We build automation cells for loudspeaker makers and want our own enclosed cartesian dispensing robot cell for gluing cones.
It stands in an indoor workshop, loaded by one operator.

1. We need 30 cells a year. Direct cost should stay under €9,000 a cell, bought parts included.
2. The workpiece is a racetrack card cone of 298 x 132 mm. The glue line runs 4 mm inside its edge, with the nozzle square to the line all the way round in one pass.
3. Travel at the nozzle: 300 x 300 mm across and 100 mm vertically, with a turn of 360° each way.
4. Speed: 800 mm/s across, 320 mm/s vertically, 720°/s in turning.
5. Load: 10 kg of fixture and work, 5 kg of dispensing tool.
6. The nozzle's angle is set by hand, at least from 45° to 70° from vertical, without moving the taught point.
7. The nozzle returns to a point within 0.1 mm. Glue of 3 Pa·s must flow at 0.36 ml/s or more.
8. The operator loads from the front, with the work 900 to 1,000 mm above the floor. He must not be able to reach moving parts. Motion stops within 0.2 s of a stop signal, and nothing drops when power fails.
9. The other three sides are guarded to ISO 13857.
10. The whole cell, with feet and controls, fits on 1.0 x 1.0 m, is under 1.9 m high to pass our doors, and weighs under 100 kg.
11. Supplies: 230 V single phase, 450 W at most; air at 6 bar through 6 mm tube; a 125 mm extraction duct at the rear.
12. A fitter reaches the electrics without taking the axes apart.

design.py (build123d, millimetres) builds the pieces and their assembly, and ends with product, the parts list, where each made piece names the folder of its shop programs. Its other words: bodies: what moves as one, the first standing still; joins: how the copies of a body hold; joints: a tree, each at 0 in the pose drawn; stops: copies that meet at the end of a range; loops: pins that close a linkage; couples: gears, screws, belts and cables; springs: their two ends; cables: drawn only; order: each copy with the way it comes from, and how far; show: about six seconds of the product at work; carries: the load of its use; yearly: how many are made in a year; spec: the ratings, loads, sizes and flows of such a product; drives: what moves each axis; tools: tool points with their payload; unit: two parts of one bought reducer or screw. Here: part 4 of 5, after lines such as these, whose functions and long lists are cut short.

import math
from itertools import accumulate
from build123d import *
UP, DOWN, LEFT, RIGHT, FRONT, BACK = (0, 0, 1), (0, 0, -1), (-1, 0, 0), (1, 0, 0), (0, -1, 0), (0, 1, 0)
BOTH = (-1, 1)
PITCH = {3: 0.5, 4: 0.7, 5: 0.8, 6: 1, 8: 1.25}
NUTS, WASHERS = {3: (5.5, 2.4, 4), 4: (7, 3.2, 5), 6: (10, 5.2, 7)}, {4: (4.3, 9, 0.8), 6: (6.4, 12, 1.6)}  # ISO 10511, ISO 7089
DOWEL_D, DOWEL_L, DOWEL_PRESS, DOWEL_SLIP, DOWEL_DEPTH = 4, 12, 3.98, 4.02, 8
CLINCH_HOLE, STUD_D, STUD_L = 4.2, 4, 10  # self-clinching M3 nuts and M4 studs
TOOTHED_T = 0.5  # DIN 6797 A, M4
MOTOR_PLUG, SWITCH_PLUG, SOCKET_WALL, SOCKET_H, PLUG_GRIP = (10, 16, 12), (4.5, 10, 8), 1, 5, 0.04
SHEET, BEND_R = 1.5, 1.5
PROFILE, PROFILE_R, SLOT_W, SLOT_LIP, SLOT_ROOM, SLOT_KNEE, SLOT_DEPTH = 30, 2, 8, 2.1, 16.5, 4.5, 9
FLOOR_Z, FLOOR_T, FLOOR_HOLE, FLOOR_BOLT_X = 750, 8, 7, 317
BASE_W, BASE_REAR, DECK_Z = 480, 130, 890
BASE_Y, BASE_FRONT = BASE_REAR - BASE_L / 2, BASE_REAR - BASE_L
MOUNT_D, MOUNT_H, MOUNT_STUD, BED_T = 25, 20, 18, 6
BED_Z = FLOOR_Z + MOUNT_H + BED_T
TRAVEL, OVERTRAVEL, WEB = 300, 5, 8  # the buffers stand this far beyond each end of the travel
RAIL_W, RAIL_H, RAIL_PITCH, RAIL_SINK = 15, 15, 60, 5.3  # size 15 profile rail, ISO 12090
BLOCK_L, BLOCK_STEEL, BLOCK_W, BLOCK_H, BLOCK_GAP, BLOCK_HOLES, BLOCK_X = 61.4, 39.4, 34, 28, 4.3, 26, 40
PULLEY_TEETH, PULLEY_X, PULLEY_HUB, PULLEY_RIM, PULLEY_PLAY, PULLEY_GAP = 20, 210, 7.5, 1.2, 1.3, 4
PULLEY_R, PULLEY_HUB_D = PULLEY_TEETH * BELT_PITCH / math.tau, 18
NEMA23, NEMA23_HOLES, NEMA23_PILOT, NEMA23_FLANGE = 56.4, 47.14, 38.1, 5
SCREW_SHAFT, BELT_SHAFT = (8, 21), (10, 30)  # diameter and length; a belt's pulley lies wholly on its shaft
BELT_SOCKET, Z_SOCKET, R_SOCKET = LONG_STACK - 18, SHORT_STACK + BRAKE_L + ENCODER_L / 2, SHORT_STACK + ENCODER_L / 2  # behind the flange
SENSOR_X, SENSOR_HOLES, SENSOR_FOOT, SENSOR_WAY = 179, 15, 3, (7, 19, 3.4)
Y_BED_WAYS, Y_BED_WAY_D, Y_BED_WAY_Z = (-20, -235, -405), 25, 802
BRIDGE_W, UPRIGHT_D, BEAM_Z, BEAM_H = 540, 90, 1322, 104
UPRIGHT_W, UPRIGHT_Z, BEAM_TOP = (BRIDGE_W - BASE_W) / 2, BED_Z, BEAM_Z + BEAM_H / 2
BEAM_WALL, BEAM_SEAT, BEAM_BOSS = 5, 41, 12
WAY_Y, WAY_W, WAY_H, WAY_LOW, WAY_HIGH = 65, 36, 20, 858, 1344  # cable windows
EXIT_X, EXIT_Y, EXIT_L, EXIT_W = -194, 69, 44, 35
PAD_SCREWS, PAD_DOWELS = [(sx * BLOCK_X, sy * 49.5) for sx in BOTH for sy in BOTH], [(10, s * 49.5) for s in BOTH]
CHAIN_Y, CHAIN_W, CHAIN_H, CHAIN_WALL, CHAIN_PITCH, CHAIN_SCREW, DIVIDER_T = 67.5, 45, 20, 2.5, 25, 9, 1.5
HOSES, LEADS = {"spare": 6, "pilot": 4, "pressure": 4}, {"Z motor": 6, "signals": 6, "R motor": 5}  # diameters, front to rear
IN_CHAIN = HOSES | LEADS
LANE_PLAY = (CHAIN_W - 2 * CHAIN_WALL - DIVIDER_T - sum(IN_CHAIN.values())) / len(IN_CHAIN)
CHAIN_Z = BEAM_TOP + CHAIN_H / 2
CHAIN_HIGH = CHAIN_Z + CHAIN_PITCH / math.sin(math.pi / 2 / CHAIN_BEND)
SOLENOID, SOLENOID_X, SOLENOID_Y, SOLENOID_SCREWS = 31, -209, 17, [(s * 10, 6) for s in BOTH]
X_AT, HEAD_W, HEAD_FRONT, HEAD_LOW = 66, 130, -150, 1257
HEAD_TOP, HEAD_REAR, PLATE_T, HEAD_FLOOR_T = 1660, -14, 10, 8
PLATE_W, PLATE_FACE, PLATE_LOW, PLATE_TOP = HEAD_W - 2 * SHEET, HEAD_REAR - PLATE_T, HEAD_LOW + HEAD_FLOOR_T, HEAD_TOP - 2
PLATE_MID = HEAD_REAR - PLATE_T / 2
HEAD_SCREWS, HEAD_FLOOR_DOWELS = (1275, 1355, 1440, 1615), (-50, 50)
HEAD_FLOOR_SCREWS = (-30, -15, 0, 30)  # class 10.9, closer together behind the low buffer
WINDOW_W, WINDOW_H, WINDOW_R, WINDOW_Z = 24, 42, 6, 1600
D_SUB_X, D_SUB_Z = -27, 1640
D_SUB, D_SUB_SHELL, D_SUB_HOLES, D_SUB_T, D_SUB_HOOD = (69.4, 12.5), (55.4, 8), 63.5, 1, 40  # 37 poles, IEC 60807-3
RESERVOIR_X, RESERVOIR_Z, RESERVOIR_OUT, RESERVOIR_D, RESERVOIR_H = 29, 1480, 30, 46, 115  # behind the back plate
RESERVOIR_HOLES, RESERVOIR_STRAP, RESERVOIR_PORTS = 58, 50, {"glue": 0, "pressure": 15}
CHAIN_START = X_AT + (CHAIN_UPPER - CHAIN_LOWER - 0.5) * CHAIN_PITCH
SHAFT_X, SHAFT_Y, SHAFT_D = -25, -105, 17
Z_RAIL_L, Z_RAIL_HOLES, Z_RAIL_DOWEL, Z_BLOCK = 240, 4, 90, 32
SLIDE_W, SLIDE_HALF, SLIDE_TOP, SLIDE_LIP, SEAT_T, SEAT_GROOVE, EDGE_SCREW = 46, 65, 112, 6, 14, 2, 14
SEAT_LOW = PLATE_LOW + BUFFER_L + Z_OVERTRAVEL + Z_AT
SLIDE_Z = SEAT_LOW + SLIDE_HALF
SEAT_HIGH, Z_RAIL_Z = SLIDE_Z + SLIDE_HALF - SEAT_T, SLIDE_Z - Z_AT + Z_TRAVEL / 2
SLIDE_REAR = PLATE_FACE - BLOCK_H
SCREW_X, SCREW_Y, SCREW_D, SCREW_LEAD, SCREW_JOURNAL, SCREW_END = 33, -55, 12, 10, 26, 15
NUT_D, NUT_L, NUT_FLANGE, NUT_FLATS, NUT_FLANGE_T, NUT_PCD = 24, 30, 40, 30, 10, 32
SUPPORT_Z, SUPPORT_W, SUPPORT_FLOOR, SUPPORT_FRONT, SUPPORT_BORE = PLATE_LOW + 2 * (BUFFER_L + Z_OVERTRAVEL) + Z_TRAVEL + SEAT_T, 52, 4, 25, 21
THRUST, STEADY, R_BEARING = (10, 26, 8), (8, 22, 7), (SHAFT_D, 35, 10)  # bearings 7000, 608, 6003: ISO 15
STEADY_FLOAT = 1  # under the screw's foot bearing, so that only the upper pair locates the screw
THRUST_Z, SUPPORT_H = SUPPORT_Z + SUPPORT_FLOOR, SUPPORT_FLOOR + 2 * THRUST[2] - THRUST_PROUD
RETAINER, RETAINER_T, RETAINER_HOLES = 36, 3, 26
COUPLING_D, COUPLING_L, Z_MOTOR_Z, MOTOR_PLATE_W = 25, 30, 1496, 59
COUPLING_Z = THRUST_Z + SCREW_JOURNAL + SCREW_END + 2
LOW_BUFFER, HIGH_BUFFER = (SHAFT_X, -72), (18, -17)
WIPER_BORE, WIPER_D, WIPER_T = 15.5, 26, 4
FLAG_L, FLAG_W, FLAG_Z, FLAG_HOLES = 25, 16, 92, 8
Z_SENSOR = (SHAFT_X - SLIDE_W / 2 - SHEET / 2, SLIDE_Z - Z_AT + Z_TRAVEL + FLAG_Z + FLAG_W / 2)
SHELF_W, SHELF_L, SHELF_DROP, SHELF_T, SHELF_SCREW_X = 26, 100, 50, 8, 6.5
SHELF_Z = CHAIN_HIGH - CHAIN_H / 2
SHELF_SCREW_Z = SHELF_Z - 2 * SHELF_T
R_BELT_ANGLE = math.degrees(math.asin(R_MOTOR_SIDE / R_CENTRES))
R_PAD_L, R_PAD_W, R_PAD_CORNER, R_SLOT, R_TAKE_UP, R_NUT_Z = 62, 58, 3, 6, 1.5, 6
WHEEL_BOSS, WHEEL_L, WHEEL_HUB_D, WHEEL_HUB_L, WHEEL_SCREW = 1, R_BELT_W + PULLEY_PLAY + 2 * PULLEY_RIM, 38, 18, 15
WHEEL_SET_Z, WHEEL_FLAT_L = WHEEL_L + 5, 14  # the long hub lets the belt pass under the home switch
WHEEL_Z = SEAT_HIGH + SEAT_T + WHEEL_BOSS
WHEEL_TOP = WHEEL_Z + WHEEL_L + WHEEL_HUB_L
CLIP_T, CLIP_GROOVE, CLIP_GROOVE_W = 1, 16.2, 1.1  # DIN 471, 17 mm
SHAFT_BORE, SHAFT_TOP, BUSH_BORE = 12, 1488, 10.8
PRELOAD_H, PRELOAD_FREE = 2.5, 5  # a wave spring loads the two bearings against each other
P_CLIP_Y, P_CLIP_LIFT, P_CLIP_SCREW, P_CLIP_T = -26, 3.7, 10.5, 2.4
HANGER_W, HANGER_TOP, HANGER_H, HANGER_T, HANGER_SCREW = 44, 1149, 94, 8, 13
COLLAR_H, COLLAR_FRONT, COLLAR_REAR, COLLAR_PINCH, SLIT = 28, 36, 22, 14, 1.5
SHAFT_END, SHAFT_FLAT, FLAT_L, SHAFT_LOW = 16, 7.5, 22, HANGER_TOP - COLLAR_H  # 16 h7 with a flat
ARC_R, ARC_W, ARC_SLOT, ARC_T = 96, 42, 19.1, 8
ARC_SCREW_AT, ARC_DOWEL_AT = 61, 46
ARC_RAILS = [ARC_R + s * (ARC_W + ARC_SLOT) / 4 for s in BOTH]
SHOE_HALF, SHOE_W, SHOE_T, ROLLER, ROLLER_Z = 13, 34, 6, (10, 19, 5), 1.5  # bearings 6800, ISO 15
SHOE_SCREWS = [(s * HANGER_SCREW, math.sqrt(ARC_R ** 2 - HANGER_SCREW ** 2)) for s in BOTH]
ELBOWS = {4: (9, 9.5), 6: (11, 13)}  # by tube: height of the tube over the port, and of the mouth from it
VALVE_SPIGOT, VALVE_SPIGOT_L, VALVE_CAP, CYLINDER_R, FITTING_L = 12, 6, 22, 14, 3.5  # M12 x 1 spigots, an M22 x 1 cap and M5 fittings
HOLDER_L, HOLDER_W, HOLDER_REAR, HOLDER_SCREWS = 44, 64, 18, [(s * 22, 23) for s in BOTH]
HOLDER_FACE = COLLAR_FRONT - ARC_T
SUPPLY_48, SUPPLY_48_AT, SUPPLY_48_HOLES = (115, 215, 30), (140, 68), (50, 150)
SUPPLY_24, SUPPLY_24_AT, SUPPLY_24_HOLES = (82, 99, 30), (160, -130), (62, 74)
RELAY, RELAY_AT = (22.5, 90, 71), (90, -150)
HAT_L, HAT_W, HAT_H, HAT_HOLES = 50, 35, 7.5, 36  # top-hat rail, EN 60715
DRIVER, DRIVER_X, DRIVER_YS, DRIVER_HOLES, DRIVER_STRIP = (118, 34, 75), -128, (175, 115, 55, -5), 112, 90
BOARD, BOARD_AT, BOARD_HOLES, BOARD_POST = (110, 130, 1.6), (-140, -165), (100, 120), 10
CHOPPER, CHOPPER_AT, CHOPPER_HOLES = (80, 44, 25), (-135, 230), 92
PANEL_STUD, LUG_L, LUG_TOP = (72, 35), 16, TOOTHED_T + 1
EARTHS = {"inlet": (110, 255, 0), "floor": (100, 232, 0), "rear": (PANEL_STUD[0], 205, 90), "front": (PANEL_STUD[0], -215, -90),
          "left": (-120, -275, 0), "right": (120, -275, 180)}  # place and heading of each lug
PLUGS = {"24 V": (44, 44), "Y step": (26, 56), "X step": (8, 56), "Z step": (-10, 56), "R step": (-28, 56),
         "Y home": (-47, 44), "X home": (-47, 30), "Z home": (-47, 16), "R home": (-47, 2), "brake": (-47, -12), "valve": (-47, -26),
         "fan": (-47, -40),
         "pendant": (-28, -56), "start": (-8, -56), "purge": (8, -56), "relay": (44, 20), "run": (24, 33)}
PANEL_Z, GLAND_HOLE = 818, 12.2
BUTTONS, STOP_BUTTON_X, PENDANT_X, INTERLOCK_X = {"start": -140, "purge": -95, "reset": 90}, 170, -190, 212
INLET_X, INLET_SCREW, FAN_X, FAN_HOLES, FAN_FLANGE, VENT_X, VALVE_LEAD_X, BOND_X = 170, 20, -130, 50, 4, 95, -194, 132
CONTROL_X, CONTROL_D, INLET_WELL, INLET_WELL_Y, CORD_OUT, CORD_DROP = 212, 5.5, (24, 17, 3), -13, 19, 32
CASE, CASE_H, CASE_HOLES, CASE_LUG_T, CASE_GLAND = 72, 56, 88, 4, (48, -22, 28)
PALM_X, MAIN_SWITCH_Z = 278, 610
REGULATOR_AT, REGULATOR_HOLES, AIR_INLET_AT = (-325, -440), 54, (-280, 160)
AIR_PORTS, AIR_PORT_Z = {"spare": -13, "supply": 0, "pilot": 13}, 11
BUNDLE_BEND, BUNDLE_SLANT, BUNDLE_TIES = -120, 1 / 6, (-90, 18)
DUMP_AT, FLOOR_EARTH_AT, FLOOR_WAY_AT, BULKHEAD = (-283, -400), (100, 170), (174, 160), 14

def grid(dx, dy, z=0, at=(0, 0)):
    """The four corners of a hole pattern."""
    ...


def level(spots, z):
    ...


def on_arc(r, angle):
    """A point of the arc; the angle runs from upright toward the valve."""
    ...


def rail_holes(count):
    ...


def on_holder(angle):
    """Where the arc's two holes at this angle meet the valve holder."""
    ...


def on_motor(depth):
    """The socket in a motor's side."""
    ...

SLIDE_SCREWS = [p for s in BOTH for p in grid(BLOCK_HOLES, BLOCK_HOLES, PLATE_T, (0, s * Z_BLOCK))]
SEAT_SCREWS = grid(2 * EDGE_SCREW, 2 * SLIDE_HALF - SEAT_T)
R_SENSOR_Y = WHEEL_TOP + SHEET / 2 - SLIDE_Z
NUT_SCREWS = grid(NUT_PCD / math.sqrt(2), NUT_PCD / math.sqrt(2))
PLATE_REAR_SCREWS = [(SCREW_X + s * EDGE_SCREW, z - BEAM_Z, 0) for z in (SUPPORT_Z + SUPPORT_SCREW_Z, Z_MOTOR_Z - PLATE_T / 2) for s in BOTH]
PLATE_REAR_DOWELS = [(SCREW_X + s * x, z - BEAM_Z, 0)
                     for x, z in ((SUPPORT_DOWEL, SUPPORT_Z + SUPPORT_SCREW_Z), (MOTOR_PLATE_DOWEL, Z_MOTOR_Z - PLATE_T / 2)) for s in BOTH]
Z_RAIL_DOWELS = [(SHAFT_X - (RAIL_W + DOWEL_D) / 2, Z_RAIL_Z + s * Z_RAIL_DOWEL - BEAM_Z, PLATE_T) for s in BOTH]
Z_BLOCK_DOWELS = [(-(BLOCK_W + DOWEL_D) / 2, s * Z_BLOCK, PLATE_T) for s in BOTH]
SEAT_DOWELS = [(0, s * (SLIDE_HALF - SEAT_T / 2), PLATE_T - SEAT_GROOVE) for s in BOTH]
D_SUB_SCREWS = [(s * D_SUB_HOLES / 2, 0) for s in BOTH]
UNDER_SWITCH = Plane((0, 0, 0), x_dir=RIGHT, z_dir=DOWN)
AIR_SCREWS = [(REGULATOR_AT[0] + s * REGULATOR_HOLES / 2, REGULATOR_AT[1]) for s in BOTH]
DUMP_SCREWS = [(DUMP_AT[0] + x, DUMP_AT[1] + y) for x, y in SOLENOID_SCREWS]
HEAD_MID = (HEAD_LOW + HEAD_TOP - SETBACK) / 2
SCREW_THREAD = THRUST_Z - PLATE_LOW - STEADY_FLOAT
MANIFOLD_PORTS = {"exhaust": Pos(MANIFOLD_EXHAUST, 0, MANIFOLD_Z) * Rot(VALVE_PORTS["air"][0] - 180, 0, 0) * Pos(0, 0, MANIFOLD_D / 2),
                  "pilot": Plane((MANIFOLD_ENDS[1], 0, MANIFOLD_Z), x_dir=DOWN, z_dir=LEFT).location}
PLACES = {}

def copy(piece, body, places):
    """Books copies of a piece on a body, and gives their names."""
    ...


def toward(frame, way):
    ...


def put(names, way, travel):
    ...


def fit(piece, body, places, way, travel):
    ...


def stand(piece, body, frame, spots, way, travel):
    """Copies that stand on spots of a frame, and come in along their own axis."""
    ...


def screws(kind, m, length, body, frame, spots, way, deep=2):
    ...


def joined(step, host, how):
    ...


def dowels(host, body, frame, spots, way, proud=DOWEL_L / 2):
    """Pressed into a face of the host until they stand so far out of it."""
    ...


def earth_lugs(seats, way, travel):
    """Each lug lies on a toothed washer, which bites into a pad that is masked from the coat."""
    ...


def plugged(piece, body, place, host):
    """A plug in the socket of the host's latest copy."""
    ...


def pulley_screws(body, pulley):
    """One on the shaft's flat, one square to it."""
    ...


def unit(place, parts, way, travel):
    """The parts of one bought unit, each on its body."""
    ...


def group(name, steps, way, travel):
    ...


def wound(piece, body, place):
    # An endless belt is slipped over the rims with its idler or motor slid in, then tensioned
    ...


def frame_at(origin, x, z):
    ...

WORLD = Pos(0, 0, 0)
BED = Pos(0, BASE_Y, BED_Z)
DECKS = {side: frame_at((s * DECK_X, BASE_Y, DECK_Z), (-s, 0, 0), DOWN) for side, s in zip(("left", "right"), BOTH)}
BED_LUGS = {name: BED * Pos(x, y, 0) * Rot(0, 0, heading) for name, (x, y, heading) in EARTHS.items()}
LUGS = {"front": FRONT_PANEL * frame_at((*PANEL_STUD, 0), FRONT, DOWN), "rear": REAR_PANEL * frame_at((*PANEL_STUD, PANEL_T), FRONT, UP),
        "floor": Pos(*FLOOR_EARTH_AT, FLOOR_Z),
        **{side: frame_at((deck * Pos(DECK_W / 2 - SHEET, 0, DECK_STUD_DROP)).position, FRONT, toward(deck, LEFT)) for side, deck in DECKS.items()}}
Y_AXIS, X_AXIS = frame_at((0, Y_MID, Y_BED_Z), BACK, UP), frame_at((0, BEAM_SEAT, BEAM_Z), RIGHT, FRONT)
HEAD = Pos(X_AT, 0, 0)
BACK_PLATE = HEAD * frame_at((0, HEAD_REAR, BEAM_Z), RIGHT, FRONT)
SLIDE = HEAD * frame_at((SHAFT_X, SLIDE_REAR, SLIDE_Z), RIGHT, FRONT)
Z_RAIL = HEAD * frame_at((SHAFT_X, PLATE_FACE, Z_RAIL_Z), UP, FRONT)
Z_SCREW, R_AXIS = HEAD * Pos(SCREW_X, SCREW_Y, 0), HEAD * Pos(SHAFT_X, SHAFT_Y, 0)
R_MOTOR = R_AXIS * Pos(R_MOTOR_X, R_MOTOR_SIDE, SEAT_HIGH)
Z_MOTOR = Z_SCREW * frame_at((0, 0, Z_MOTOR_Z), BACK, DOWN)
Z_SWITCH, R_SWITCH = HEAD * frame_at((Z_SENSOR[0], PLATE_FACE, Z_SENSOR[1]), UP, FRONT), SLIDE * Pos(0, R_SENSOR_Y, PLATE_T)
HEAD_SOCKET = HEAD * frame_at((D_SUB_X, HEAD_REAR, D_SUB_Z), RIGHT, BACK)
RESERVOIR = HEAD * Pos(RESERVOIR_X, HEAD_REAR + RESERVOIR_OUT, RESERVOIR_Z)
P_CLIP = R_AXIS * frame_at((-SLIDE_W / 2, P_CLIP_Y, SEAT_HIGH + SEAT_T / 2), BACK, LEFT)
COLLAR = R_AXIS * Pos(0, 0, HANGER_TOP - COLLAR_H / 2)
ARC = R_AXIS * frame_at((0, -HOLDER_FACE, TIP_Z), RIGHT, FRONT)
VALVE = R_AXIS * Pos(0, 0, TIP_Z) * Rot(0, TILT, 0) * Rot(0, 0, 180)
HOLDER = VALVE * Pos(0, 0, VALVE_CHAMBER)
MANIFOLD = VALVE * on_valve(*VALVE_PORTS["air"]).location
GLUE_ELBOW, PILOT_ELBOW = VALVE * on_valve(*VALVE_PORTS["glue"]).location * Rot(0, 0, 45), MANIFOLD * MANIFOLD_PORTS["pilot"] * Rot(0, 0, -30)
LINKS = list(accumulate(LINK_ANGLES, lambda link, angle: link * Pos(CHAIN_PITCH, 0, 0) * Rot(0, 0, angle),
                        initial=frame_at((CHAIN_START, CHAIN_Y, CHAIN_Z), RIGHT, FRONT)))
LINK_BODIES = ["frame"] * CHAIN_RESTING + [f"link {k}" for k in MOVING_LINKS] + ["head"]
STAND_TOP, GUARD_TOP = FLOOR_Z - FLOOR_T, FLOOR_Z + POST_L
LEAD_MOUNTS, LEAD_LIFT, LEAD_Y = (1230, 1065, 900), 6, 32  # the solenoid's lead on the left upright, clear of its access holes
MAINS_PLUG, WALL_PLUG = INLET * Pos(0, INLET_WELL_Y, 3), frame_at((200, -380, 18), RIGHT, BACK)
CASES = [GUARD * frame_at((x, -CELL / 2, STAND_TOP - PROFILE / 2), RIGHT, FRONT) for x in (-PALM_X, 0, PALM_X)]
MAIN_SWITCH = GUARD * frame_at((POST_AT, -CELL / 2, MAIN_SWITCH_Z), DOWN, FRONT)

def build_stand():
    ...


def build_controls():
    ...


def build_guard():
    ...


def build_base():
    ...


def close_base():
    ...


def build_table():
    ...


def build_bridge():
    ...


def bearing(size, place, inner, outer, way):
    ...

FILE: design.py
def build_head():
    top, flag_x, coupling = THRUST_Z + 2 * THRUST[2], -SLIDE_W / 2, Z_SCREW * Pos(0, 0, COUPLING_Z) * Rot(0, 0, 90)
    ends = [("frame", LINKS[0]), ("head", LINKS[-1] * Rot(180, 0, 0))]
    chain = [("Chain end", *ends[0]), *[("Chain link", body, link) for body, link in zip(LINK_BODIES[1:-1], LINKS[1:-1])], ("Chain end", *ends[1])]
    return [
        fit("Back plate", "head", [BACK_PLATE], FRONT, 20),
        screws("Cap", 5, 16, "head", BACK_PLATE, level(PAD_SCREWS, PLATE_T - 5), UP),
        joined(fit("Window grommet", "head", [BACK_PLATE * Pos(SHAFT_X, WINDOW_Z - BEAM_Z, 0)], FRONT, 15), "Back plate-1", "snap"),
        fit("Head socket", "head", [HEAD_SOCKET], BACK, 10),
        stand("Board standoff", "head", HEAD_SOCKET, level(D_SUB_SCREWS, D_SUB_T), UP, 10),
        dowels("Back plate", "head", BACK_PLATE, Z_RAIL_DOWELS, UP, BLOCK_GAP - 1),
        dowels("Back plate", "head", HEAD, [(x, PLATE_MID, PLATE_LOW) for x in HEAD_FLOOR_DOWELS], DOWN),
        fit("Z rail", "head", [Z_RAIL], FRONT, 20),
        screws("Cap", 4, 16, "head", Z_RAIL, [(x, 0, RAIL_H - RAIL_SINK) for x in rail_holes(Z_RAIL_HOLES)], UP),
        fit("Z rail block", "slide", [Z_RAIL * Pos(SLIDE_Z - Z_RAIL_Z + s * Z_BLOCK, 0, 0) for s in BOTH], DOWN, 200),
        fit("Home switch", "head", [Z_SWITCH], FRONT, 20),
        screws("Cap", 3, 8, "head", HEAD, [(Z_SENSOR[0], PLATE_FACE - SENSOR_FOOT, Z_SENSOR[1] + s * SENSOR_HOLES / 2) for s in BOTH], FRONT),
        plugged("Sensor plug", "head", Z_SWITCH * UNDER_SWITCH.location, "Home switch"),
        *group("Z slide", [
            fit("Slide", "slide", [SLIDE], FRONT, 20),
            dowels("Slide", "slide", SLIDE, SEAT_DOWELS, UP),
            dowels("Slide", "slide", SLIDE, Z_BLOCK_DOWELS, UP, -2),
            fit("Lower seat", "slide", [R_AXIS * Pos(0, 0, SEAT_LOW)], FRONT, 20),
            bearing(6003, R_AXIS * Pos(0, 0, SEAT_LOW), "shaft", "slide", DOWN),
            *group("ball screw", [  # the bearing is pressed on at the bench, with the screw's other end on the anvil
                put(copy("Ball screw", "Z screw", [Z_SCREW * Pos(0, 0, THRUST_Z)]) + copy("Ball nut", "slide", [Z_SCREW * Pos(0, 0, SEAT_LOW)]),
                    DOWN, 20),
                bearing(608, Z_SCREW * Pos(0, 0, PLATE_LOW + STEADY_FLOAT - STEADY[2]), "Z screw", "head", DOWN),
            ], DOWN, 160),
            screws("Cap", 4, 20, "slide", Z_SCREW * Pos(0, 0, SEAT_LOW - NUT_FLANGE_T), NUT_SCREWS, DOWN),
            *group("upper seat", [
                fit("Upper seat", "slide", [R_AXIS * Pos(0, 0, SEAT_HIGH)], FRONT, 20),
                bearing(6003, R_AXIS * Pos(0, 0, SEAT_HIGH + SEAT_T - R_BEARING[2]), "shaft", "slide", UP),
                *group("R motor", [
                    unit(R_MOTOR, [("R motor", "slide"), ("R motor rotor", "R rotor")], DOWN, 30),
                    fit("R pulley", "R rotor", [R_MOTOR * Pos(0, 0, SEAT_T + WHEEL_BOSS)], UP, 30),
                    *pulley_screws("R rotor", R_MOTOR * Pos(0, 0, SEAT_T + WHEEL_BOSS)),
                ], DOWN, 35),
                stand("Square nut", "slide", R_MOTOR, grid(NEMA23_HOLES, NEMA23_HOLES, R_NUT_Z), UP, 12),
                screws("Cap", 4, 16, "slide", R_MOTOR, grid(NEMA23_HOLES, NEMA23_HOLES, -NEMA23_FLANGE), DOWN),
                plugged("Motor plug", "slide", R_MOTOR * on_motor(R_SOCKET).location, "R motor"),
            ], FRONT, 20),
            screws("Cap", 5, 12, "slide", SLIDE, [(x, y, 5.2) for x, y, _ in SEAT_SCREWS], DOWN),
            fit("Z flag", "slide", [SLIDE * frame_at((flag_x, FLAG_Z, PLATE_T / 2), DOWN, LEFT)], LEFT, 10),
            screws("Cap", 3, 8, "slide", SLIDE, [(flag_x - SHEET, FLAG_Z + s * FLAG_HOLES / 2, PLATE_T / 2) for s in BOTH], LEFT),
            fit("Home switch", "slide", [R_SWITCH], FRONT, 20),
            screws("Cap", 3, 8, "slide", SLIDE, [(s * SENSOR_HOLES / 2, R_SENSOR_Y, PLATE_T + SENSOR_FOOT) for s in BOTH], UP),
            plugged("Sensor plug", "slide", R_SWITCH * UNDER_SWITCH.location, "Home switch"),
            fit("Cable clip", "slide", [P_CLIP], LEFT, 10),
            screws("Button", 4, 8, "slide", P_CLIP, [(P_CLIP_SCREW, 0, P_CLIP_T)], UP),
        ], FRONT, 40),
        screws("Cap", 4, 14, "slide", SLIDE, SLIDE_SCREWS, UP),
        *group("screw support", [
            fit("Screw support", "head", [Z_SCREW * Pos(0, 0, SUPPORT_Z)], UP, 20),
            stand("Z buffer", "head", Z_SCREW, [(*HIGH_BUFFER, SUPPORT_Z)], DOWN, 10),
        ], UP, 220),
        dowels("Back plate", "head", BACK_PLATE, PLATE_REAR_DOWELS[:2], DOWN, DOWEL_L / 2 - PLATE_T),
        screws("Cap", 5, 20, "head", BACK_PLATE, PLATE_REAR_SCREWS[:2], DOWN),
        *[bearing(7000, Z_SCREW * Pos(0, 0, THRUST_Z + k * THRUST[2]), "Z screw", "head", UP) for k in (0, 1)],
        fit("Retainer", "head", [Z_SCREW * Pos(0, 0, top)], UP, 40),
        screws("Cap", 3, 8, "head", Z_SCREW, grid(RETAINER_HOLES, RETAINER_HOLES, top + RETAINER_T), UP),
        fit("Lock nut", "Z screw", [Z_SCREW * Pos(0, 0, top)], UP, 40),
        fit("Coupling", "Z screw", [coupling], UP, 40),
        fit("Motor plate", "head", [Z_SCREW * Pos(0, 0, Z_MOTOR_Z)], UP, 140),
        dowels("Back plate", "head", BACK_PLATE, PLATE_REAR_DOWELS[2:], DOWN, DOWEL_L / 2 - PLATE_T),
        screws("Cap", 5, 20, "head", BACK_PLATE, PLATE_REAR_SCREWS[2:], DOWN),
        unit(Z_MOTOR, [("Z motor", "head"), ("Z motor rotor", "Z screw")], UP, 150),
        screws("Cap", 5, 12, "head", Z_SCREW, grid(NEMA23_HOLES, NEMA23_HOLES, Z_MOTOR_Z + NEMA23_FLANGE), UP),
        plugged("Motor plug", "head", Z_MOTOR * on_motor(Z_SOCKET).location, "Z motor"),
        screws("Cap", 3, 10, "Z screw", coupling, [(8, -4, s * 10) for s in BOTH], FRONT),
        fit("Shaft pulley", "shaft", [R_AXIS * Pos(0, 0, WHEEL_Z)], FRONT, 70),
        fit("Shaft", "shaft", [R_AXIS * Pos(0, 0, SHAFT_LOW)], UP, 360),
        fit("Circlip", "shaft", [R_AXIS * Pos(0, 0, WHEEL_TOP)], UP, 15),
        fit("Wave spring", "shaft", [R_AXIS * Pos(0, 0, SEAT_LOW - PRELOAD_H)], DOWN, 210),
        fit("Circlip", "shaft", [R_AXIS * Pos(0, 0, SEAT_LOW - PRELOAD_H - CLIP_T)], DOWN, 210),
        *[stand("Set screw", "shaft", R_AXIS, [Vector(way) * (r + 12) + (0, 0, WHEEL_Z + WHEEL_SET_Z)], way, 15)
          for way, r in ((LEFT, SHAFT_FLAT), (FRONT, SHAFT_D / 2))],
        *[joined(stand("Hose bush", "shaft", R_AXIS, [(0, 0, z)], way, 12), "Shaft-1", "press") for z, way in ((SHAFT_LOW, DOWN), (SHAFT_TOP, UP))],
        wound("R belt", "slide", R_AXIS * Pos(0, 0, WHEEL_Z + WHEEL_L / 2) * Rot(0, 0, R_BELT_ANGLE)),
        {**fit("R flag", "shaft", [R_AXIS * Pos(0, 0, WHEEL_TOP)], UP, 20), "turn": {"at": R_AXIS.position, "axis": UP, "angle": 90}},
        screws("Cap", 3, 8, "shaft", R_AXIS, [(s * WHEEL_SCREW, 0, WHEEL_TOP + SHEET) for s in BOTH], UP),
        *group("head floor", [
            fit("Head floor", "head", [HEAD * Pos(0, 0, PLATE_LOW)], DOWN, 20),
            fit("Wiper", "head", [R_AXIS * Pos(0, 0, PLATE_LOW - WIPER_T)], UP, 10),
            stand("Z buffer", "head", HEAD, [(*LOW_BUFFER, PLATE_LOW)], UP, 10),
        ], DOWN, 180),
        screws("Cap", 4, 12, "head", HEAD, [(x, PLATE_MID, HEAD_LOW + 4.5) for x in HEAD_FLOOR_SCREWS], DOWN, 60),
        fit("Chain shelf", "head", [frame_at((X_AT, HEAD_REAR, SHELF_Z), LEFT, DOWN)], BACK, 120),
        screws("Cap", 5, 16, "head", HEAD, [(s * SHELF_SCREW_X, HEAD_REAR + SHELF_T, SHELF_SCREW_Z) for s in BOTH], BACK),
        *[{"put": copy(piece, body, [link]), "in_place": "opened"}
          for piece, body, link in chain],  # each link's cheeks spring open over the next one's pins
        *[screws("Button", 4, 8, body, end, [(CHAIN_PITCH / 2, CHAIN_WALL - CHAIN_H / 2, s * CHAIN_SCREW) for s in BOTH], BACK)
          for body, end in ends],
        *[joined(fit("Chain clamp", LINK_BODIES[k], [LINKS[k] * Pos(CHAIN_PITCH / 2, 0, 0)], UP, 20), end, "snap")
          for k, end in ((0, "Chain end-1"), (-1, "Chain end-2"))],
        fit("Glue reservoir", "head", [RESERVOIR], UP, 40),
        screws("Cap", 4, 12, "head", RESERVOIR, [(s * RESERVOIR_HOLES / 2, 4 - RESERVOIR_OUT, RESERVOIR_STRAP) for s in BOTH], BACK),
        fit("Head plug", "head", [HEAD_SOCKET * Pos(0, 0, D_SUB_T + BOARD_POST)], BACK, 20),
        screws("Cap", 3, 8, "head", HEAD_SOCKET, level(D_SUB_SCREWS, 2 * D_SUB_T + BOARD_POST), UP),
        fit("Head cover", "head", [HEAD * frame_at((0, HEAD_FRONT, HEAD_MID), LEFT, BACK)], FRONT, 150),
        *[screws("Button", 3, 8, "head", HEAD, [(s * HEAD_W / 2, PLATE_MID, z) for z in HEAD_SCREWS], (s, 0, 0)) for s in BOTH],
    ]


def build_tool():
    hanger = ARC * Pos(0, 0, ARC_T)
    back, ahead = toward(VALVE, UP), toward(VALVE, DOWN)
    exhaust = MANIFOLD * MANIFOLD_PORTS["exhaust"] * Rot(0, 0, -90)
    return [
        fit("Shaft clamp", "shaft", [COLLAR], DOWN, 35),
        screws("Cap", 5, 20, "shaft", COLLAR, [(HANGER_W / 2 - 12, COLLAR_PINCH, 0)], RIGHT),
        stand("Set screw", "shaft", COLLAR, [(-SHAFT_FLAT - 12, 0, 0)], LEFT, 18),
        fit("Hanger", "shaft", [hanger], FRONT, 20),
        screws("Cap", 5, 12, "shaft", COLLAR, [(s * HANGER_SCREW, 5 - COLLAR_FRONT - HANGER_T, 0) for s in BOTH], FRONT),
        *group("arc", [
            fit("Valve holder", "tilt", [HOLDER], BACK, 20),
            dowels("Valve holder", "tilt", HOLDER, on_holder(ARC_DOWEL_AT), BACK, 5),
            *group("valve", [  # it is bought put together, and only takes its tip and fittings here
                fit("Valve chamber", "tilt", [VALVE], back, 20),
                fit("Valve nozzle", "tilt", [VALVE], ahead, 10),
                fit("Valve tip", "tilt", [VALVE], ahead, 10),
                unit(VALVE, [("Valve cylinder", "tilt"), ("Valve needle", "needle")], back, 90),
                fit("Valve spring", "tilt", [VALVE], back, 30),
                fit("Valve cap", "tilt", [VALVE], back, 10),
                fit("Valve knob", "tilt", [VALVE], back, 20),
                fit("Valve manifold", "tilt", [MANIFOLD], toward(MANIFOLD, UP), 10),
                *[fit("Valve elbow", "tilt", [port], toward(port, UP), 10) for port in (PILOT_ELBOW, exhaust)],
                fit("Glue elbow", "tilt", [GLUE_ELBOW], toward(GLUE_ELBOW, UP), 10),
            ], BACK, 40),
            fit("Holder cap", "tilt", [HOLDER], ahead, 120),
            screws("Cap", 4, 35, "tilt", HOLDER, [(x, HOLDER_FACE - 4.5, z) for x, z in HOLDER_SCREWS], BACK),
            fit("Arc", "tilt", [ARC], FRONT, 20),
            screws("Button", 4, 14, "tilt", ARC, [(*on_arc(r, ARC_SCREW_AT), ARC_T) for r in ARC_RAILS], UP),
        ], BACK, 40),
        *group("shoe", [
            fit("Arc shoe", "shaft", [ARC], BACK, 20),
            *[bearing(6800, ARC * Pos(*spot, ROLLER_Z), "shaft", f"roller {k + 1}", FRONT) for k, spot in enumerate(SHOE_SCREWS)],
        ], BACK, 20),
        screws("Cap", 5, 20, "shaft", ARC, level(SHOE_SCREWS, -SHOE_T), DOWN),
    ]


# The spare air line, coiled on the head cover: (x, z) along one turn
COIL = [(138, 1396), (112, 1385), (88, 1373), (65, 1351), (56, 1318), (72, 1281), (104, 1272), (128, 1287), (150, 1320), (157, 1360)]
COIL_Y = HEAD_FRONT - 9
LEAD_PLUG = Plane((SOLENOID_X + 10, SOLENOID_Y - 4, 1428), z_dir=(-6, 1, 8)).offset(6)


def on_coil(k):
    (x0, z0), (x, z), (x1, z1) = COIL[k - 1], COIL[k], COIL[(k + 1) % len(COIL)]
    return frame_at((x, COIL_Y, z), FRONT, (x1 - x0, 0, z1 - z0))


def on_floor(y, dx=0, dz=0):
    """A point of the bundle of tubes that lies beside the base."""
    return REGULATOR_AT[0] + BUNDLE_SLANT * max(y - BUNDLE_BEND, 0) + dx, y, FLOOR_Z + 9 + dz


def build_air():
    return [
        fit("Regulator", "frame", [Pos(*REGULATOR_AT, FLOOR_Z)], UP, 30),
        screws("Cap", 4, 12, "frame", WORLD, level(AIR_SCREWS, FLOOR_Z + 4), UP, 140),
        fit("Dump valve", "frame", [Pos(*DUMP_AT, FLOOR_Z)], UP, 30),
        screws("Button", 3, 35, "frame", WORLD, level(DUMP_SCREWS, FLOOR_Z + SOLENOID), UP),
        *earth_lugs([LUGS["floor"]], UP, 150),
        screws("Button", 4, 8, "frame", WORLD, [(*FLOOR_EARTH_AT, FLOOR_Z + LUG_TOP)], UP, 140),
        fit("Air inlet", "frame", [Pos(*AIR_INLET_AT, FLOOR_Z)], UP, 25),
        fit(f"Panel nut M{BULKHEAD}", "frame", [Pos(*AIR_INLET_AT, STAND_TOP)], DOWN, 20),
        fit("Tie mount", "head", [on_coil(3) * frame_at((-9, 0, 0), BACK, RIGHT)], FRONT, 20),
        {"put": copy("Coil tie", "head", [on_coil(k) for k in (2, 6, 7)] + [on_coil(9) * Pos(0, 0, 4)]), "in_place": "tied"},
        fit("Lead plug", "frame", [LEAD_PLUG.location], UP, 200),
        {"put": copy("Floor tie", "frame", [frame_at(on_floor(y), (-1, BUNDLE_SLANT, 0), (BUNDLE_SLANT, 1, 0)) for y in BUNDLE_TIES]),
         "in_place": "tied"},
    ]


ORDER = (build_stand() + build_base() + build_table() + build_bridge() + build_head() + build_tool() + close_base() + build_air()
         + build_controls() + build_guard())


# Cables and tubes

BLACK, BLUE, SIGNAL, RED, GREEN = "black rubber", "#1c5fd2 plastic", "grey plastic", "red plastic", "green plastic"
PACKED = {name: sum(list(IN_CHAIN.values())[:k]) + (d - sum(IN_CHAIN.values())) / 2 for k, (name, d) in enumerate(IN_CHAIN.items())}
LANES = {name: y + LANE_PLAY * (k + 0.5 - len(PACKED) / 2) + DIVIDER_T * ((name in LEADS) - 0.5) for k, (name, y) in enumerate(PACKED.items())}
RISER_X, INNER_RISER_X, SHAFT_AT = -262, -255, X_AT + SHAFT_X
POLES = {name: X_AT + D_SUB_X + 7 * (1 - k) for k, name in enumerate(LEADS)}  # where each lead enters the head's plug
STRIP_Z, RELAY_TOP = BED_Z + DRIVER[2] + 7, BED_Z + HAT_H + RELAY[2] - 20


def run(body, d, *corners):
    """Points along straight lengths, with each corner rounded to 3.3 diameters."""
    spots = [Vector(corner) for corner in corners]
    ways = [(b - a).normalized() for a, b in zip(spots, spots[1:])]
    points = [(spots[0], ways[0])]
    for spot, into, out in zip(spots[1:], ways, ways[1:]):
        reach = max(3.3 * d * math.tan(math.radians(into.get_angle(out)) / 2), 2)
        points += [(spot - into * reach, into), (spot + out * reach, out)]
    return [[body, spot, way] for spot, way in points + [(spots[-1], ways[-1])]]


def cable(d, finish, *corners, then=()):
    return {"d": d, "finish": finish, "through": run("frame", d, *corners) + list(then)}


def plug(name, z):
    """Up from a plug of the motion board."""
    x, y, top = (BED * Pos(*BOARD_AT, BOARD_POST + BOARD[2]) * Pos(PLUGS[name])).position
    return [(x, y, top), (x, y, z)]


def terminal(size, at, k, z):
    """Up from a screw of a supply."""
    x, y = at[0] + 9.5 * k, BASE_Y + at[1] + size[1] / 2 - 8
    return [(x, y, BED_Z + size[2] - 8), (x, y, z)]


def relay(k, end, z):
    x, y = RELAY_AT[0] + 7 * k, BASE_Y + RELAY_AT[1] + end * (RELAY[1] / 2 - 7)
    return [(x, y, RELAY_TOP), (x, y, z)]


def driver(axis, side, x):
    """Sideways from a driver's plug."""
    y = BASE_Y + DRIVER_YS["YXZR".index(axis)]
    return [(DRIVER_X + side * DRIVER_STRIP / 2, y, STRIP_Z), (x, y, STRIP_Z)]


def trunk(start, x, y, riser=RISER_X):
    """Along the left side member, and through its window into the upright."""
    return [*start, *[(x, start[-1][1], WAY_LOW)] * (start[-1][0] != x), (x, y, WAY_LOW), (riser, y, WAY_LOW)]


def tail(lug, length):
    """Straight out of a lug."""
    return [(lug * Pos(LUG_L + x, 0, TOOTHED_T + 2.5)).position for x in (0, length)]


def from_port(name, dx, dz):
    """From the regulator's manifold into the bundle."""
    return [(REGULATOR_AT[0] + AIR_PORTS[name], REGULATOR_AT[1] + y, FLOOR_Z + AIR_PORT_Z) for y in (28, 60)] + [on_floor(-260, dx, dz)]


def bundled(dx, dz):
    return [on_floor(y, dx, dz) for y in (BUNDLE_BEND, *BUNDLE_TIES)]


def along_floor(name, dx, dz):
    """In the bundle to the open foot of the left upright."""
    x, y, z = on_floor(WAY_Y + PACKED[name], dx, dz)
    return bundled(dx, dz) + [(x, y, z), (RISER_X, y, z)]


def to_head(name, finish, start, *corners, then=(), climb=True):
    """Up the left upright, out of the beam's top and through the chain."""
    d, low, y = IN_CHAIN[name], WAY_Y + PACKED[name], CHAIN_Y + LANES[name]
    rise = [(RISER_X, low, WAY_HIGH + 4), (EXIT_X - 26, EXIT_Y + PACKED[name], WAY_HIGH + 4), (EXIT_X + 16, EXIT_Y + PACKED[name], CHAIN_Z)] * climb
    links = [[body, (link * Pos(CHAIN_PITCH / 2, 0, -LANES[name])).position, toward(link, RIGHT)] for body, link in zip(LINK_BODIES, LINKS)]
    return cable(d, finish, *start, *rise, (CHAIN_START - 12, y, CHAIN_Z), (CHAIN_START, y, CHAIN_Z),
                 then=links + run("head", d, (X_AT - 6, y, CHAIN_HIGH), (corners[0][0], y, CHAIN_HIGH), *corners) + list(then))


def to_head_plug(name, finish, start, x):
    """From the base to the plug behind the head."""
    return to_head(name, finish, trunk(start, x, WAY_Y + PACKED[name]), (POLES[name] - 8, CHAIN_Y + LANES[name], D_SUB_Z),
                   (POLES[name], HEAD_REAR + BOARD_POST + D_SUB_HOOD, D_SUB_Z))


def in_head(d, finish, x, *corners, then=()):
    """Forward from a pole of the head's socket."""
    return {"d": d, "finish": finish, "through": run("head", d, (x, HEAD_REAR - 3, D_SUB_Z), *corners) + list(then)}


def into_plug(host, plane, size, length):
    """Straight into the back of a plug."""
    return [(host * plane.location * Pos(0, 0, size[2] + z)).position for z in (length, -1)]


def from_case(case, side, length):
    reach, y, z = CASE_GLAND
    return [(case * Pos(side * (reach + x), y, z)).position for x in (-1, length)]


def from_reservoir(name, length):
    return [(RESERVOIR * Pos(-x, RESERVOIR_PORTS[name], RESERVOIR_H + 7)).position for x in (5, length)]


def from_dump(side, length):
    return [(DUMP_AT[0] + side * 8, DUMP_AT[1] + SOLENOID / 2 + 5 + y, FLOOR_Z + 22) for y in (0, length)]


def to_valve(d, side, behind, elbow, *via):
    """In a loop for the Z stroke, down the hollow shaft, whose length takes up the twist, and behind the arc to the valve"""
    x, y, (reach, mouth) = SHAFT_AT, SHAFT_Y + side, ELBOWS[d]
    return [["slide", (x - side, y - 25, SHAFT_TOP + 65), DOWN], ["slide", (x, y, SHAFT_TOP + 5), DOWN], ["slide", (x, y, SHAFT_TOP - 20), DOWN],
            ["shaft", (x, y, SHAFT_LOW + 20), DOWN], ["shaft", (x, y, SHAFT_LOW - 5), DOWN],
            ["shaft", (ARC * Pos(*on_arc(ARC_R, 24), -HOLDER_FACE - behind)).position, toward(ARC, on_arc(1, 114))],
            *[["tilt", (VALVE * Pos(spot)).position, toward(VALVE, way)] for spot, way in via],
            *[["tilt", (elbow * Pos(mouth + out, 0, reach)).position, toward(elbow, LEFT)] for out in (8, -5)]]


def coiled():
    return [["head", (on_coil(k) * Pos(2.1 * turn, 2.1 * turn, 0)).position, toward(on_coil(k), UP)] for turn in BOTH
            for k in range(turn < 0, len(COIL))]


CROSSING, FRONT_WAY = Y_BED_WAYS[1:]
R_ENCODER_Z, R_LEAD = SEAT_HIGH - R_SOCKET, (SHAFT_AT - SLIDE_W / 2 - P_CLIP_LIFT, SHAFT_Y + P_CLIP_Y)
UNDER_Z, CORD_END = STAND_TOP - PROFILE - 6, (MAINS_PLUG * Pos(0, 1 - CORD_DROP, CORD_OUT)).position
Z_PLUG, STATION_END = into_plug(Z_MOTOR, on_motor(Z_SOCKET), MOTOR_PLUG, 25), from_case(CASES[0], -1, 20)
CABLES = [
    # mains and earth
    cable(6, BLACK, *from_case(MAIN_SWITCH, 1, MAIN_SWITCH_Z - 66), *[(WALL_PLUG * Pos(0, 0, z)).position for z in (-50, 1)]),
    cable(6, BLACK, *from_case(MAIN_SWITCH, -1, 22), (INLET_X, -440, UNDER_Z - 26), (INLET_X, -300, UNDER_Z),
          (INLET_X, CORD_END.Y, UNDER_Z), CORD_END),
    cable(6, BLACK, (INLET_X + 8, BASE_REAR - 28, PANEL_Z + 4), *terminal(SUPPLY_48, SUPPLY_48_AT, 4, PANEL_Z + 4)[::-1]),
    cable(6, BLACK, *terminal(SUPPLY_48, SUPPLY_48_AT, 3, 825), *terminal(SUPPLY_24, SUPPLY_24_AT, 1.5, 825)[::-1]),
    cable(3, GREEN, (INLET_X - 8, BASE_REAR - 28, 800), (INLET_X - 8, 75, 800), *tail(BED_LUGS["inlet"], 14)[::-1]),
    cable(4, GREEN, *tail(BED_LUGS["floor"], 16), (BOND_X, BASE_Y + EARTHS["floor"][1], PANEL_Z), (BOND_X, FLOOR_EARTH_AT[1], PANEL_Z),
          *tail(LUGS["floor"], 16)[::-1]),
    *[cable(3, GREEN, *tail(LUGS[name], 50), *tail(BED_LUGS[name], 20)[::-1]) for name in ("front", "rear")],
    *[cable(3, GREEN, *tail(LUGS[name], 30), (s * 76, BASE_Y + EARTHS[name][1], 868), *tail(BED_LUGS[name], 28)[::-1])
      for name, s in zip(DECKS, BOTH)],
    # 48 V to the drivers and the brake chopper
    cable(5, RED, *terminal(SUPPLY_48, SUPPLY_48_AT, -4, 858), (83, CROSSING + 4, 858), (83, CROSSING + 4, Y_BED_WAY_Z + 3),
          (-110, CROSSING + 4, Y_BED_WAY_Z + 3), (-110, CROSSING + 4, STRIP_Z), (-110, BASE_Y + DRIVER_YS[3] - 7, STRIP_Z)),
    cable(5, RED, (-165, BASE_Y + DRIVER_YS[0] + 7, STRIP_Z), *[(-165, BASE_Y + CHOPPER_AT[1], z) for z in (STRIP_Z, BED_Z + CHOPPER[2])]),
    *[cable(5, RED, (-150, BASE_Y + a - 7, STRIP_Z), (-150, BASE_Y + b + 7, STRIP_Z)) for a, b in zip(DRIVER_YS, DRIVER_YS[1:])],
    # 24 V and the stop circuit
    cable(4, RED, *terminal(SUPPLY_24, SUPPLY_24_AT, -2.5, 818), (100, CROSSING - 4, Y_BED_WAY_Z + 4), (-70, CROSSING - 4, Y_BED_WAY_Z + 4),
          *plug("24 V", 815)[::-1]),
    cable(3, RED, *terminal(SUPPLY_24, SUPPLY_24_AT, -1.5, 866), *relay(0, 1, 866)[::-1]),
    cable(3, RED, *relay(-1, -1, 850), (75, Y_BED_WAYS[2], 850), (75, Y_BED_WAYS[2], Y_BED_WAY_Z), (-72, Y_BED_WAYS[2], Y_BED_WAY_Z),
          *plug("relay", 815)[::-1]),
    cable(4, "yellow plastic", (STOP_BUTTON_X, BASE_FRONT + 45, PANEL_Z), (STOP_BUTTON_X, BASE_FRONT + 70, PANEL_Z), *relay(1, -1, 864)[::-1]),
    cable(3, SIGNAL, (BUTTONS["reset"], BASE_FRONT + 35, PANEL_Z), (BUTTONS["reset"], BASE_FRONT + 70, PANEL_Z),
          (BUTTONS["reset"], BASE_FRONT + 70, 850), *relay(0, -1, 850)[::-1]),
    *[cable(CONTROL_D, BLACK, from_case(a, 1, 0)[0], from_case(b, -1, 0)[0]) for a, b in zip(CASES, CASES[1:])],
    cable(CONTROL_D, BLACK, *STATION_END, STATION_END[1] - (0, 0, 50), (-250, -470, UNDER_Z - 50), (FLOOR_WAY_AT[0] + 5, -200, UNDER_Z),
          *[(FLOOR_WAY_AT[0] + 5, FLOOR_WAY_AT[1] + 4, z) for z in (UNDER_Z, FLOOR_Z + 15)], (CONTROL_X, BASE_REAR + 50, PANEL_Z),
          (CONTROL_X, -380, PANEL_Z), (140, -380, 864), *relay(1, -1, 864)[::-1]),
    cable(4, SIGNAL, *[(INTERLOCK_X, BASE_FRONT + y, PANEL_Z) for y in (14, 45)], (170, -385, 864), *relay(1, -1, 864)[::-1]),
    cable(3, SIGNAL, (PENDANT_X, BASE_FRONT + 14, PANEL_Z + 3), *[(PENDANT_X, BASE_FRONT + 30, z) for z in (PANEL_Z + 3, 845)],
          *[(x, FRONT_WAY - 5, z) for x, z in ((-68, 845), (-68, Y_BED_WAY_Z), (68, Y_BED_WAY_Z), (68, 856))], *relay(0, -1, 856)[::-1]),
    cable(3, SIGNAL, *relay(-1, -1, 846), *[(x, FRONT_WAY + 5, z) for x, z in ((65, 846), (65, Y_BED_WAY_Z), (-66, Y_BED_WAY_Z))],
          *plug("run", 822)[::-1]),
    cable(3, "yellow plastic", *relay(-1, 1, 850), *[(x, CROSSING + 5, z) for x, z in ((72, 850), (72, Y_BED_WAY_Z - 3), (-130, Y_BED_WAY_Z - 3),
                                                                                       (-130, STRIP_Z))], (-130, BASE_Y + DRIVER_YS[3] - 7, STRIP_Z)),
    *[cable(3, "yellow plastic", (-130, BASE_Y + a - 7, STRIP_Z), (-130, BASE_Y + b + 7, STRIP_Z)) for a, b in zip(DRIVER_YS, DRIVER_YS[1:])],
    cable(3, BLACK, *relay(1, 1, 858),
          *[(x, CROSSING - 5, z) for x, z in ((72, 858), (72, Y_BED_WAY_Z - 3), (-226, Y_BED_WAY_Z - 3), (-226, WAY_LOW - 6))],
          *[(x, WAY_Y - 12, z) for x, z in ((-226, WAY_LOW - 6), (INNER_RISER_X, WAY_LOW - 6), (INNER_RISER_X, FLOOR_Z + 3))],
          (INNER_RISER_X, -280, FLOOR_Z + 3), (DUMP_AT[0], -330, FLOOR_Z + 50), (*DUMP_AT, FLOOR_Z + 50), (*DUMP_AT, FLOOR_Z + SOLENOID)),

    # controls, step lines and fan
    *[cable(3, SIGNAL, (x, BASE_FRONT + y, PANEL_Z), (x, BASE_FRONT + y + 12, PANEL_Z), *plug(name, PANEL_Z)[::-1])
      for name, x, y in (("start", BUTTONS["start"], 35), ("purge", BUTTONS["purge"], 35), ("pendant", PENDANT_X, 14))],
    *[cable(3, SIGNAL, *driver(axis, 1, -56 - 4 * k), (-56 - 4 * k, -255 + 12 * k, STRIP_Z), *plug(axis + " step", STRIP_Z + 10)[::-1])
      for k, axis in enumerate("YXZR")],
    *[cable(1.5, finish, *[(x, y + s * 1.25, z + s * (z > 800)) for x, y, z in (*plug("fan", 806), (-204, plug("fan", 0)[0][1], 806),
                                                                                (-204, BASE_REAR - 12, 806), (FAN_X - 30, BASE_REAR - 12, 806))])
      for s, finish in ((-1, RED), (1, BLACK))],
    # Y axis
    cable(6, BLACK, (-100, BASE_Y + DRIVER_YS[0] - 7, STRIP_Z), (-100, Y_BED_WAYS[0], STRIP_Z), (-100, Y_BED_WAYS[0], Y_BED_WAY_Z),
          (0, Y_BED_WAYS[0], Y_BED_WAY_Z - 4), into_plug(Y_AXIS * Pos(PULLEY_X, 0, -WEB), on_motor(BELT_SOCKET), MOTOR_PLUG, 0)[1]),
    cable(2.5, SIGNAL, *plug("Y home", 815), (-150, CROSSING, Y_BED_WAY_Z - 4), (0, CROSSING, Y_BED_WAY_Z - 4),
          *into_plug(Y_AXIS * Pos(SENSOR_X, 0, 0), UNDER_SWITCH, SWITCH_PLUG, 30)),
    # X axis
    cable(6, BLACK, *trunk(driver("X", -1, -196), -196, WAY_Y + 4, INNER_RISER_X), (INNER_RISER_X, WAY_Y + 4, WAY_HIGH - 4),
          (-150, WAY_Y + 4, WAY_HIGH - 4), (110, BEAM_SEAT + WEB + BELT_SOCKET, WAY_HIGH - 4),
          *into_plug(X_AXIS * Pos(PULLEY_X, 0, -WEB), on_motor(BELT_SOCKET), MOTOR_PLUG, 15)),
    cable(2.5, SIGNAL, *trunk(plug("X home", WAY_LOW), -226, WAY_Y + 10, INNER_RISER_X), (INNER_RISER_X, WAY_Y + 10, WAY_HIGH - 4),
          (140, WAY_Y + 10, WAY_HIGH - 4), *into_plug(X_AXIS * Pos(SENSOR_X, 0, 0), UNDER_SWITCH, SWITCH_PLUG, 20)),
    # to the head's plug: the signal cable carries the brake and both home switches
    to_head_plug("Z motor", BLACK, driver("Z", -1, -203), -203),
    to_head_plug("R motor", BLACK, driver("R", -1, -209), -209),
    to_head_plug("signals", SIGNAL, plug("R home", WAY_LOW), -218),
    *[cable(2.5, finish, *plug(name, 802), plug("R home", 822)[1]) for name, finish in (("Z home", SIGNAL), ("brake", RED))],
    # Z axis
    in_head(6, BLACK, SHAFT_AT + 18, (SHAFT_AT + 18, -45, D_SUB_Z), (Z_PLUG[0].X, Z_PLUG[0].Y, D_SUB_Z), *Z_PLUG),
    in_head(2.5, RED, SHAFT_AT + 12, (SHAFT_AT + 12, -45, D_SUB_Z), (Z_PLUG[0].X - 5, Z_PLUG[0].Y, D_SUB_Z), *[spot - (5, 0, 0) for spot in Z_PLUG]),
    in_head(2.5, SIGNAL, SHAFT_AT - 7, (SHAFT_AT - 7, -38, D_SUB_Z), *[(SHAFT_AT - 7, y, WINDOW_Z + 14) for y in (-38, 4)],
            *into_plug(Z_SWITCH, UNDER_SWITCH, SWITCH_PLUG, 20)),
    # R axis
    in_head(5, BLACK, SHAFT_AT - 23, (SHAFT_AT - 23, -40, D_SUB_Z),
            then=run("slide", 5, (*R_LEAD, WHEEL_TOP + 20), (*R_LEAD, R_ENCODER_Z), (SHAFT_AT - 3, R_LEAD[1] + 8, R_ENCODER_Z),
                     *into_plug(R_MOTOR, on_motor(R_SOCKET), MOTOR_PLUG, 0)[1:])),
    in_head(2.5, SIGNAL, SHAFT_AT - 14, (SHAFT_AT - 14, -35, D_SUB_Z),
            then=[["slide", (SHAFT_AT - 14, -80, SHAFT_TOP + 70), DOWN]]
            + run("slide", 2.5, (SHAFT_AT, SLIDE_REAR + 8, WHEEL_TOP + 22), *into_plug(R_SWITCH, UNDER_SWITCH, SWITCH_PLUG, 10))),
    # solenoid: down the outside of the left upright, and in at the rear panel
    cable(4, BLACK, (SOLENOID_X + 10, SOLENOID_Y - 4, BEAM_TOP + SOLENOID), LEAD_PLUG.offset(-6).origin, LEAD_PLUG.offset(60).origin,
          *[(-BRIDGE_W / 2 - LEAD_LIFT, y, z) for y, z in ((LEAD_Y, 1450), (LEAD_Y, PANEL_Z), (BASE_REAR + 48, PANEL_Z))],
          (VALVE_LEAD_X, BASE_REAR + 48, PANEL_Z),
          (VALVE_LEAD_X, -280, PANEL_Z), *plug("valve", PANEL_Z)[::-1]),
    # air and glue
    cable(6, BLUE, (AIR_INLET_AT[0], AIR_INLET_AT[1] - 18, FLOOR_Z + 11), (AIR_INLET_AT[0], 120, FLOOR_Z + 11), on_floor(75, -3, 3),
          *(from_port("supply", -3, 3) + bundled(-3, 3))[::-1]),
    cable(4, BLUE, *from_port("pilot", 3, -2), *along_floor("pilot", 3, -2), (RISER_X, WAY_Y + PACKED["pilot"], WAY_HIGH + 4),
          *[(SOLENOID_X + 8, EXIT_Y + PACKED["pilot"], z) for z in (WAY_HIGH + 4, BEAM_TOP + 22)],
          (SOLENOID_X + 8, SOLENOID_Y + SOLENOID / 2 + 5, BEAM_TOP + 22)),
    to_head("pilot", BLUE, [(SOLENOID_X - 8, SOLENOID_Y + SOLENOID / 2 + 5, BEAM_TOP + 22), (SOLENOID_X - 8, 72, BEAM_TOP + 22)],
            *[(SHAFT_AT - 5, y, WINDOW_Z - 8) for y in (CHAIN_Y + LANES["pilot"], -45)],
            then=to_valve(4, 3.1, 38, PILOT_ELBOW, ((-14, -32, 135), (-0.4, 0, 0.9))), climb=False),
    cable(4, BLUE, *[(x, REGULATOR_AT[1], FLOOR_Z + 35) for x in (REGULATOR_AT[0] + 20, -246)], (-246, from_dump(1, 20)[1][1], FLOOR_Z + 22),
          *from_dump(1, 20)[::-1]),
    to_head("pressure", BLUE, [*from_dump(-1, 40), on_floor(-220, 4, 2), *along_floor("pressure", 4, 2)],
            (SHAFT_AT, CHAIN_Y + LANES["pressure"], RESERVOIR_Z + RESERVOIR_H + 7), *from_reservoir("pressure", 25)[::-1]),
    {"d": 6, "finish": "clear", "through": run("head", 6, *from_reservoir("glue", RESERVOIR_X - SHAFT_X - 3), (SHAFT_AT + 3, -45, WINDOW_Z + 2))
     + to_valve(6, -2.1, CYLINDER_R + ELBOWS[6][0], GLUE_ELBOW)},
    to_head("spare", BLUE, from_port("spare", -3, -3) + along_floor("spare", -3, -3), (SHAFT_AT - 6, CHAIN_Y + LANES["spare"], 1412), (140, 5, 1412),
            (140, -125, 1408),
            then=[["head", (134, -152, 1399), (-0.6, -0.6, -0.5)]] + coiled()
            + [["head", (146, -130, 1404), (-0.2, 1, 0)], ["head", (137, -70, 1330), DOWN], ["head", (136, -60, 1226), DOWN]]),
]


# Pieces

PLATE, EXTRUSION, BENT, STEEL = "aluminium 6061-T6", "aluminium 6063-T6", "aluminium 5052-H32", "steel DC01"
GREY, WHITE, GUARD_PAINT = "#bcc2cd paint", "#d8dde8 paint", "#d6d9dd paint"
MADE = {
    (EXTRUSION, "aluminium"): ["Leg", "Post", "Cross rail", "Left side member", "Right side member", "Y bed", "Left upright", "Right upright",
                               "Beam", "Chain shelf"],
    (EXTRUSION, GREY): ["Fascia", "Centre cover"],
    (PLATE, "aluminium"): ["Floor plate", "Bed plate", "Port", "Port ring", "Tensioner", "Belt clamp", "End stop", "Saddle", "Table", "Carriage",
                           "Back plate", "Head floor",
                           "Screw support", "Motor plate", "Slide", "Lower seat", "Upper seat", "Shaft clamp", "Hanger", "Arc", "Arc shoe",
                           "Valve holder", "Holder cap", "Draw bar", "Foot plate"],
    (STEEL, GREY): ["Deck", "Front panel", "Rear panel"],
    (BENT, GUARD_PAINT): ["Side guard", "Rear guard", "Roof"],
    (BENT, "aluminium"): ["Upright cap"],
    (BENT, GREY): ["Beam hood"],
    (BENT, WHITE): ["Head cover"],
    ("stainless steel 304", "stainless steel"): ["Belt keeper", "Retainer", "Z flag", "R flag", "Port grille"],
    ("stainless steel 420", "stainless steel"): ["Shaft"],
    ("acetal (POM)", "white plastic"): ["Nest"],
    ("FR4", "green plastic"): ["Motion board"],
}


def thread(m, start, way, length, male=False, pitch=None):
    return {"male": male, "d": m, "pitch": pitch or PITCH[m], "from": start, "to": Vector(start) + Vector(way) * length}


def fitting_thread(port):
    return thread(5, port.origin, -port.z_dir, FITTING_L + 0.5)


def hub_threads():
    return [thread(3, Vector(way) * -PULLEY_HUB_D / 2 - (0, 0, PULLEY_HUB / 2), way, (PULLEY_HUB_D - BELT_SHAFT[0]) / 2) for way in (LEFT, FRONT)]


def bought(name, material, finish, grams, threads=(), **more):
    return {"bought": name, "material": material, "finish": finish, "grams": grams, **({"threads": list(threads)} if threads else {}), **more}


def rail_set(prefix, length):
    name = f"profile rail and carriages 15, standard, {length} long, 11.4 kN"
    return {prefix: bought(name, "bearing steel", "ground steel", round(1.45 * length)),
            prefix + " block": bought(name, "bearing steel", "ground steel", 180,
                                      [thread(4, p, DOWN, 5) for p in grid(BLOCK_HOLES, BLOCK_HOLES, BLOCK_H)])}


def motor_set(prefix, name, grams, rotor, threads=()):
    return {prefix: bought(name, "laminated steel", "black paint", grams - rotor, threads),
            prefix + " rotor": bought(name, "steel", "ground steel", rotor)}


def standoff(m, length, grams):
    return bought(f"hexagon standoff M{m} x {length}, male-female, stud 6", "steel", "nickel", grams,
                  [thread(m, (0, 0, 0), DOWN, 6, True), thread(m, (0, 0, length), DOWN, 8)])


IDLER = "toothed idler HTD 3M, 20 teeth, 15 mm belt, on two ball bearings, bore 5"
BALL_SCREW = f"ball screw and nut {SCREW_D} x {SCREW_LEAD} with wipers, thread {SCREW_THREAD} long, 3.8 kN"
ANGULAR = "angular contact ball bearing 7000, 10 x 26 x 8"
NEEDLE_VALVE = "needle dispensing valve, air opens at 4.8 bar, spring shuts, fluid to 21 bar"
STANDARDS = {"Cap screw": "ISO4762", "Button screw": "ISO7380", "Flat screw": "ISO10642", "Nut": "ISO10511", "Washer": "ISO7089"}
# Screws and set screws in the axes and the tool go in with medium threadlocker; the nuts lock by their inserts.
BOUGHT = {
    **{piece: {"bought": piece.replace(kind, standard), "finish": "zinc steel"}
       for piece in PLACES for kind, standard in STANDARDS.items() if piece.startswith(kind)},
    "Clinch nut": {"bought": "CLINCH M3"},
    "Earth stud": {"bought": f"STUD M{STUD_D}x{STUD_L}"},
    **{f"Bearing {size} {ring} ring": {"bought": f"BEARING {size}"} for size in (6003, 608, 6800) for ring in ("inner", "outer")},
    "Bearing 7000 inner ring": bought(ANGULAR, "bearing steel", "ground steel", 6),
    "Bearing 7000 outer ring": bought(ANGULAR, "bearing steel", "ground steel", 13),
    "Set screw": {"bought": "ISO4026 M5x12"},
    "Pulley set screw": {"bought": "ISO4026 M3x4"},
    "Dowel": {"bought": f"ISO2338 {DOWEL_D}x{DOWEL_L}"},
    "Circlip": bought("external circlip DIN 471 17 x 1", "spring steel", "blackened steel", 1, flexible=True),
    "Wave spring": bought(f"crest-to-crest wave spring 17.5 x 22, 4 turns, free height {PRELOAD_FREE}, 120 N at {PRELOAD_H}", "spring steel",
                          "bright steel", 2),
    "Toothed washer": bought("toothed lock washer DIN 6797 A 4.3", "spring steel", "zinc steel", 0.1),
    "Square nut": bought("square nut M4, 7 x 7 x 3.2", "mild steel", "zinc steel", 0.9, [thread(4, (0, 0, 0), UP, NUTS[4][1])]),
    "Panel shim": bought("shim washer 6.4 x 18, picked from 0.5 to 1.5 thick", "mild steel", "zinc steel", 1.7),
    "Hose bush": bought(f"flanged edge bush {BUSH_BORE} x {SHAFT_BORE}, nylon", "PA6", "white plastic", 0.4),
    "Hammer nut": bought("hammer nut for profile 30, slot 8, M6, steel", "mild steel", "zinc steel", 3.2, [thread(6, (0, 0, 1.6), DOWN, 5.8)]),
    "Corner bracket": bought("die-cast corner bracket 35 x 35 x 28 for profile 30", "aluminium", "aluminium", 24),
    "Levelling foot": bought("levelling foot M8 x 20 with lock nut, base 40, 120 kg", "zinc steel", "zinc steel", 70,
                             [thread(8, (0, 0, 0), UP, 20, True)]),
    "Rubber mount": bought("rubber buffer mount 25 x 20 M6, two studs 18 mm", "rubber", "black rubber", 31,
                           [thread(6, (0, 0, z), way, MOUNT_STUD, True) for z, way in ((0, DOWN), (MOUNT_H, UP))]),
    "Buffer": bought("rubber stop buffer 15 x 20, stud M4", "rubber", "black rubber", 7, [thread(4, (0, 0, 0), DOWN, 6, True)]),
    "Z buffer": bought("polyurethane stop buffer 15 x 20, 95 Shore A, stud M4", "TPU", "black rubber", 7, [thread(4, (0, 0, 0), DOWN, 6, True)]),
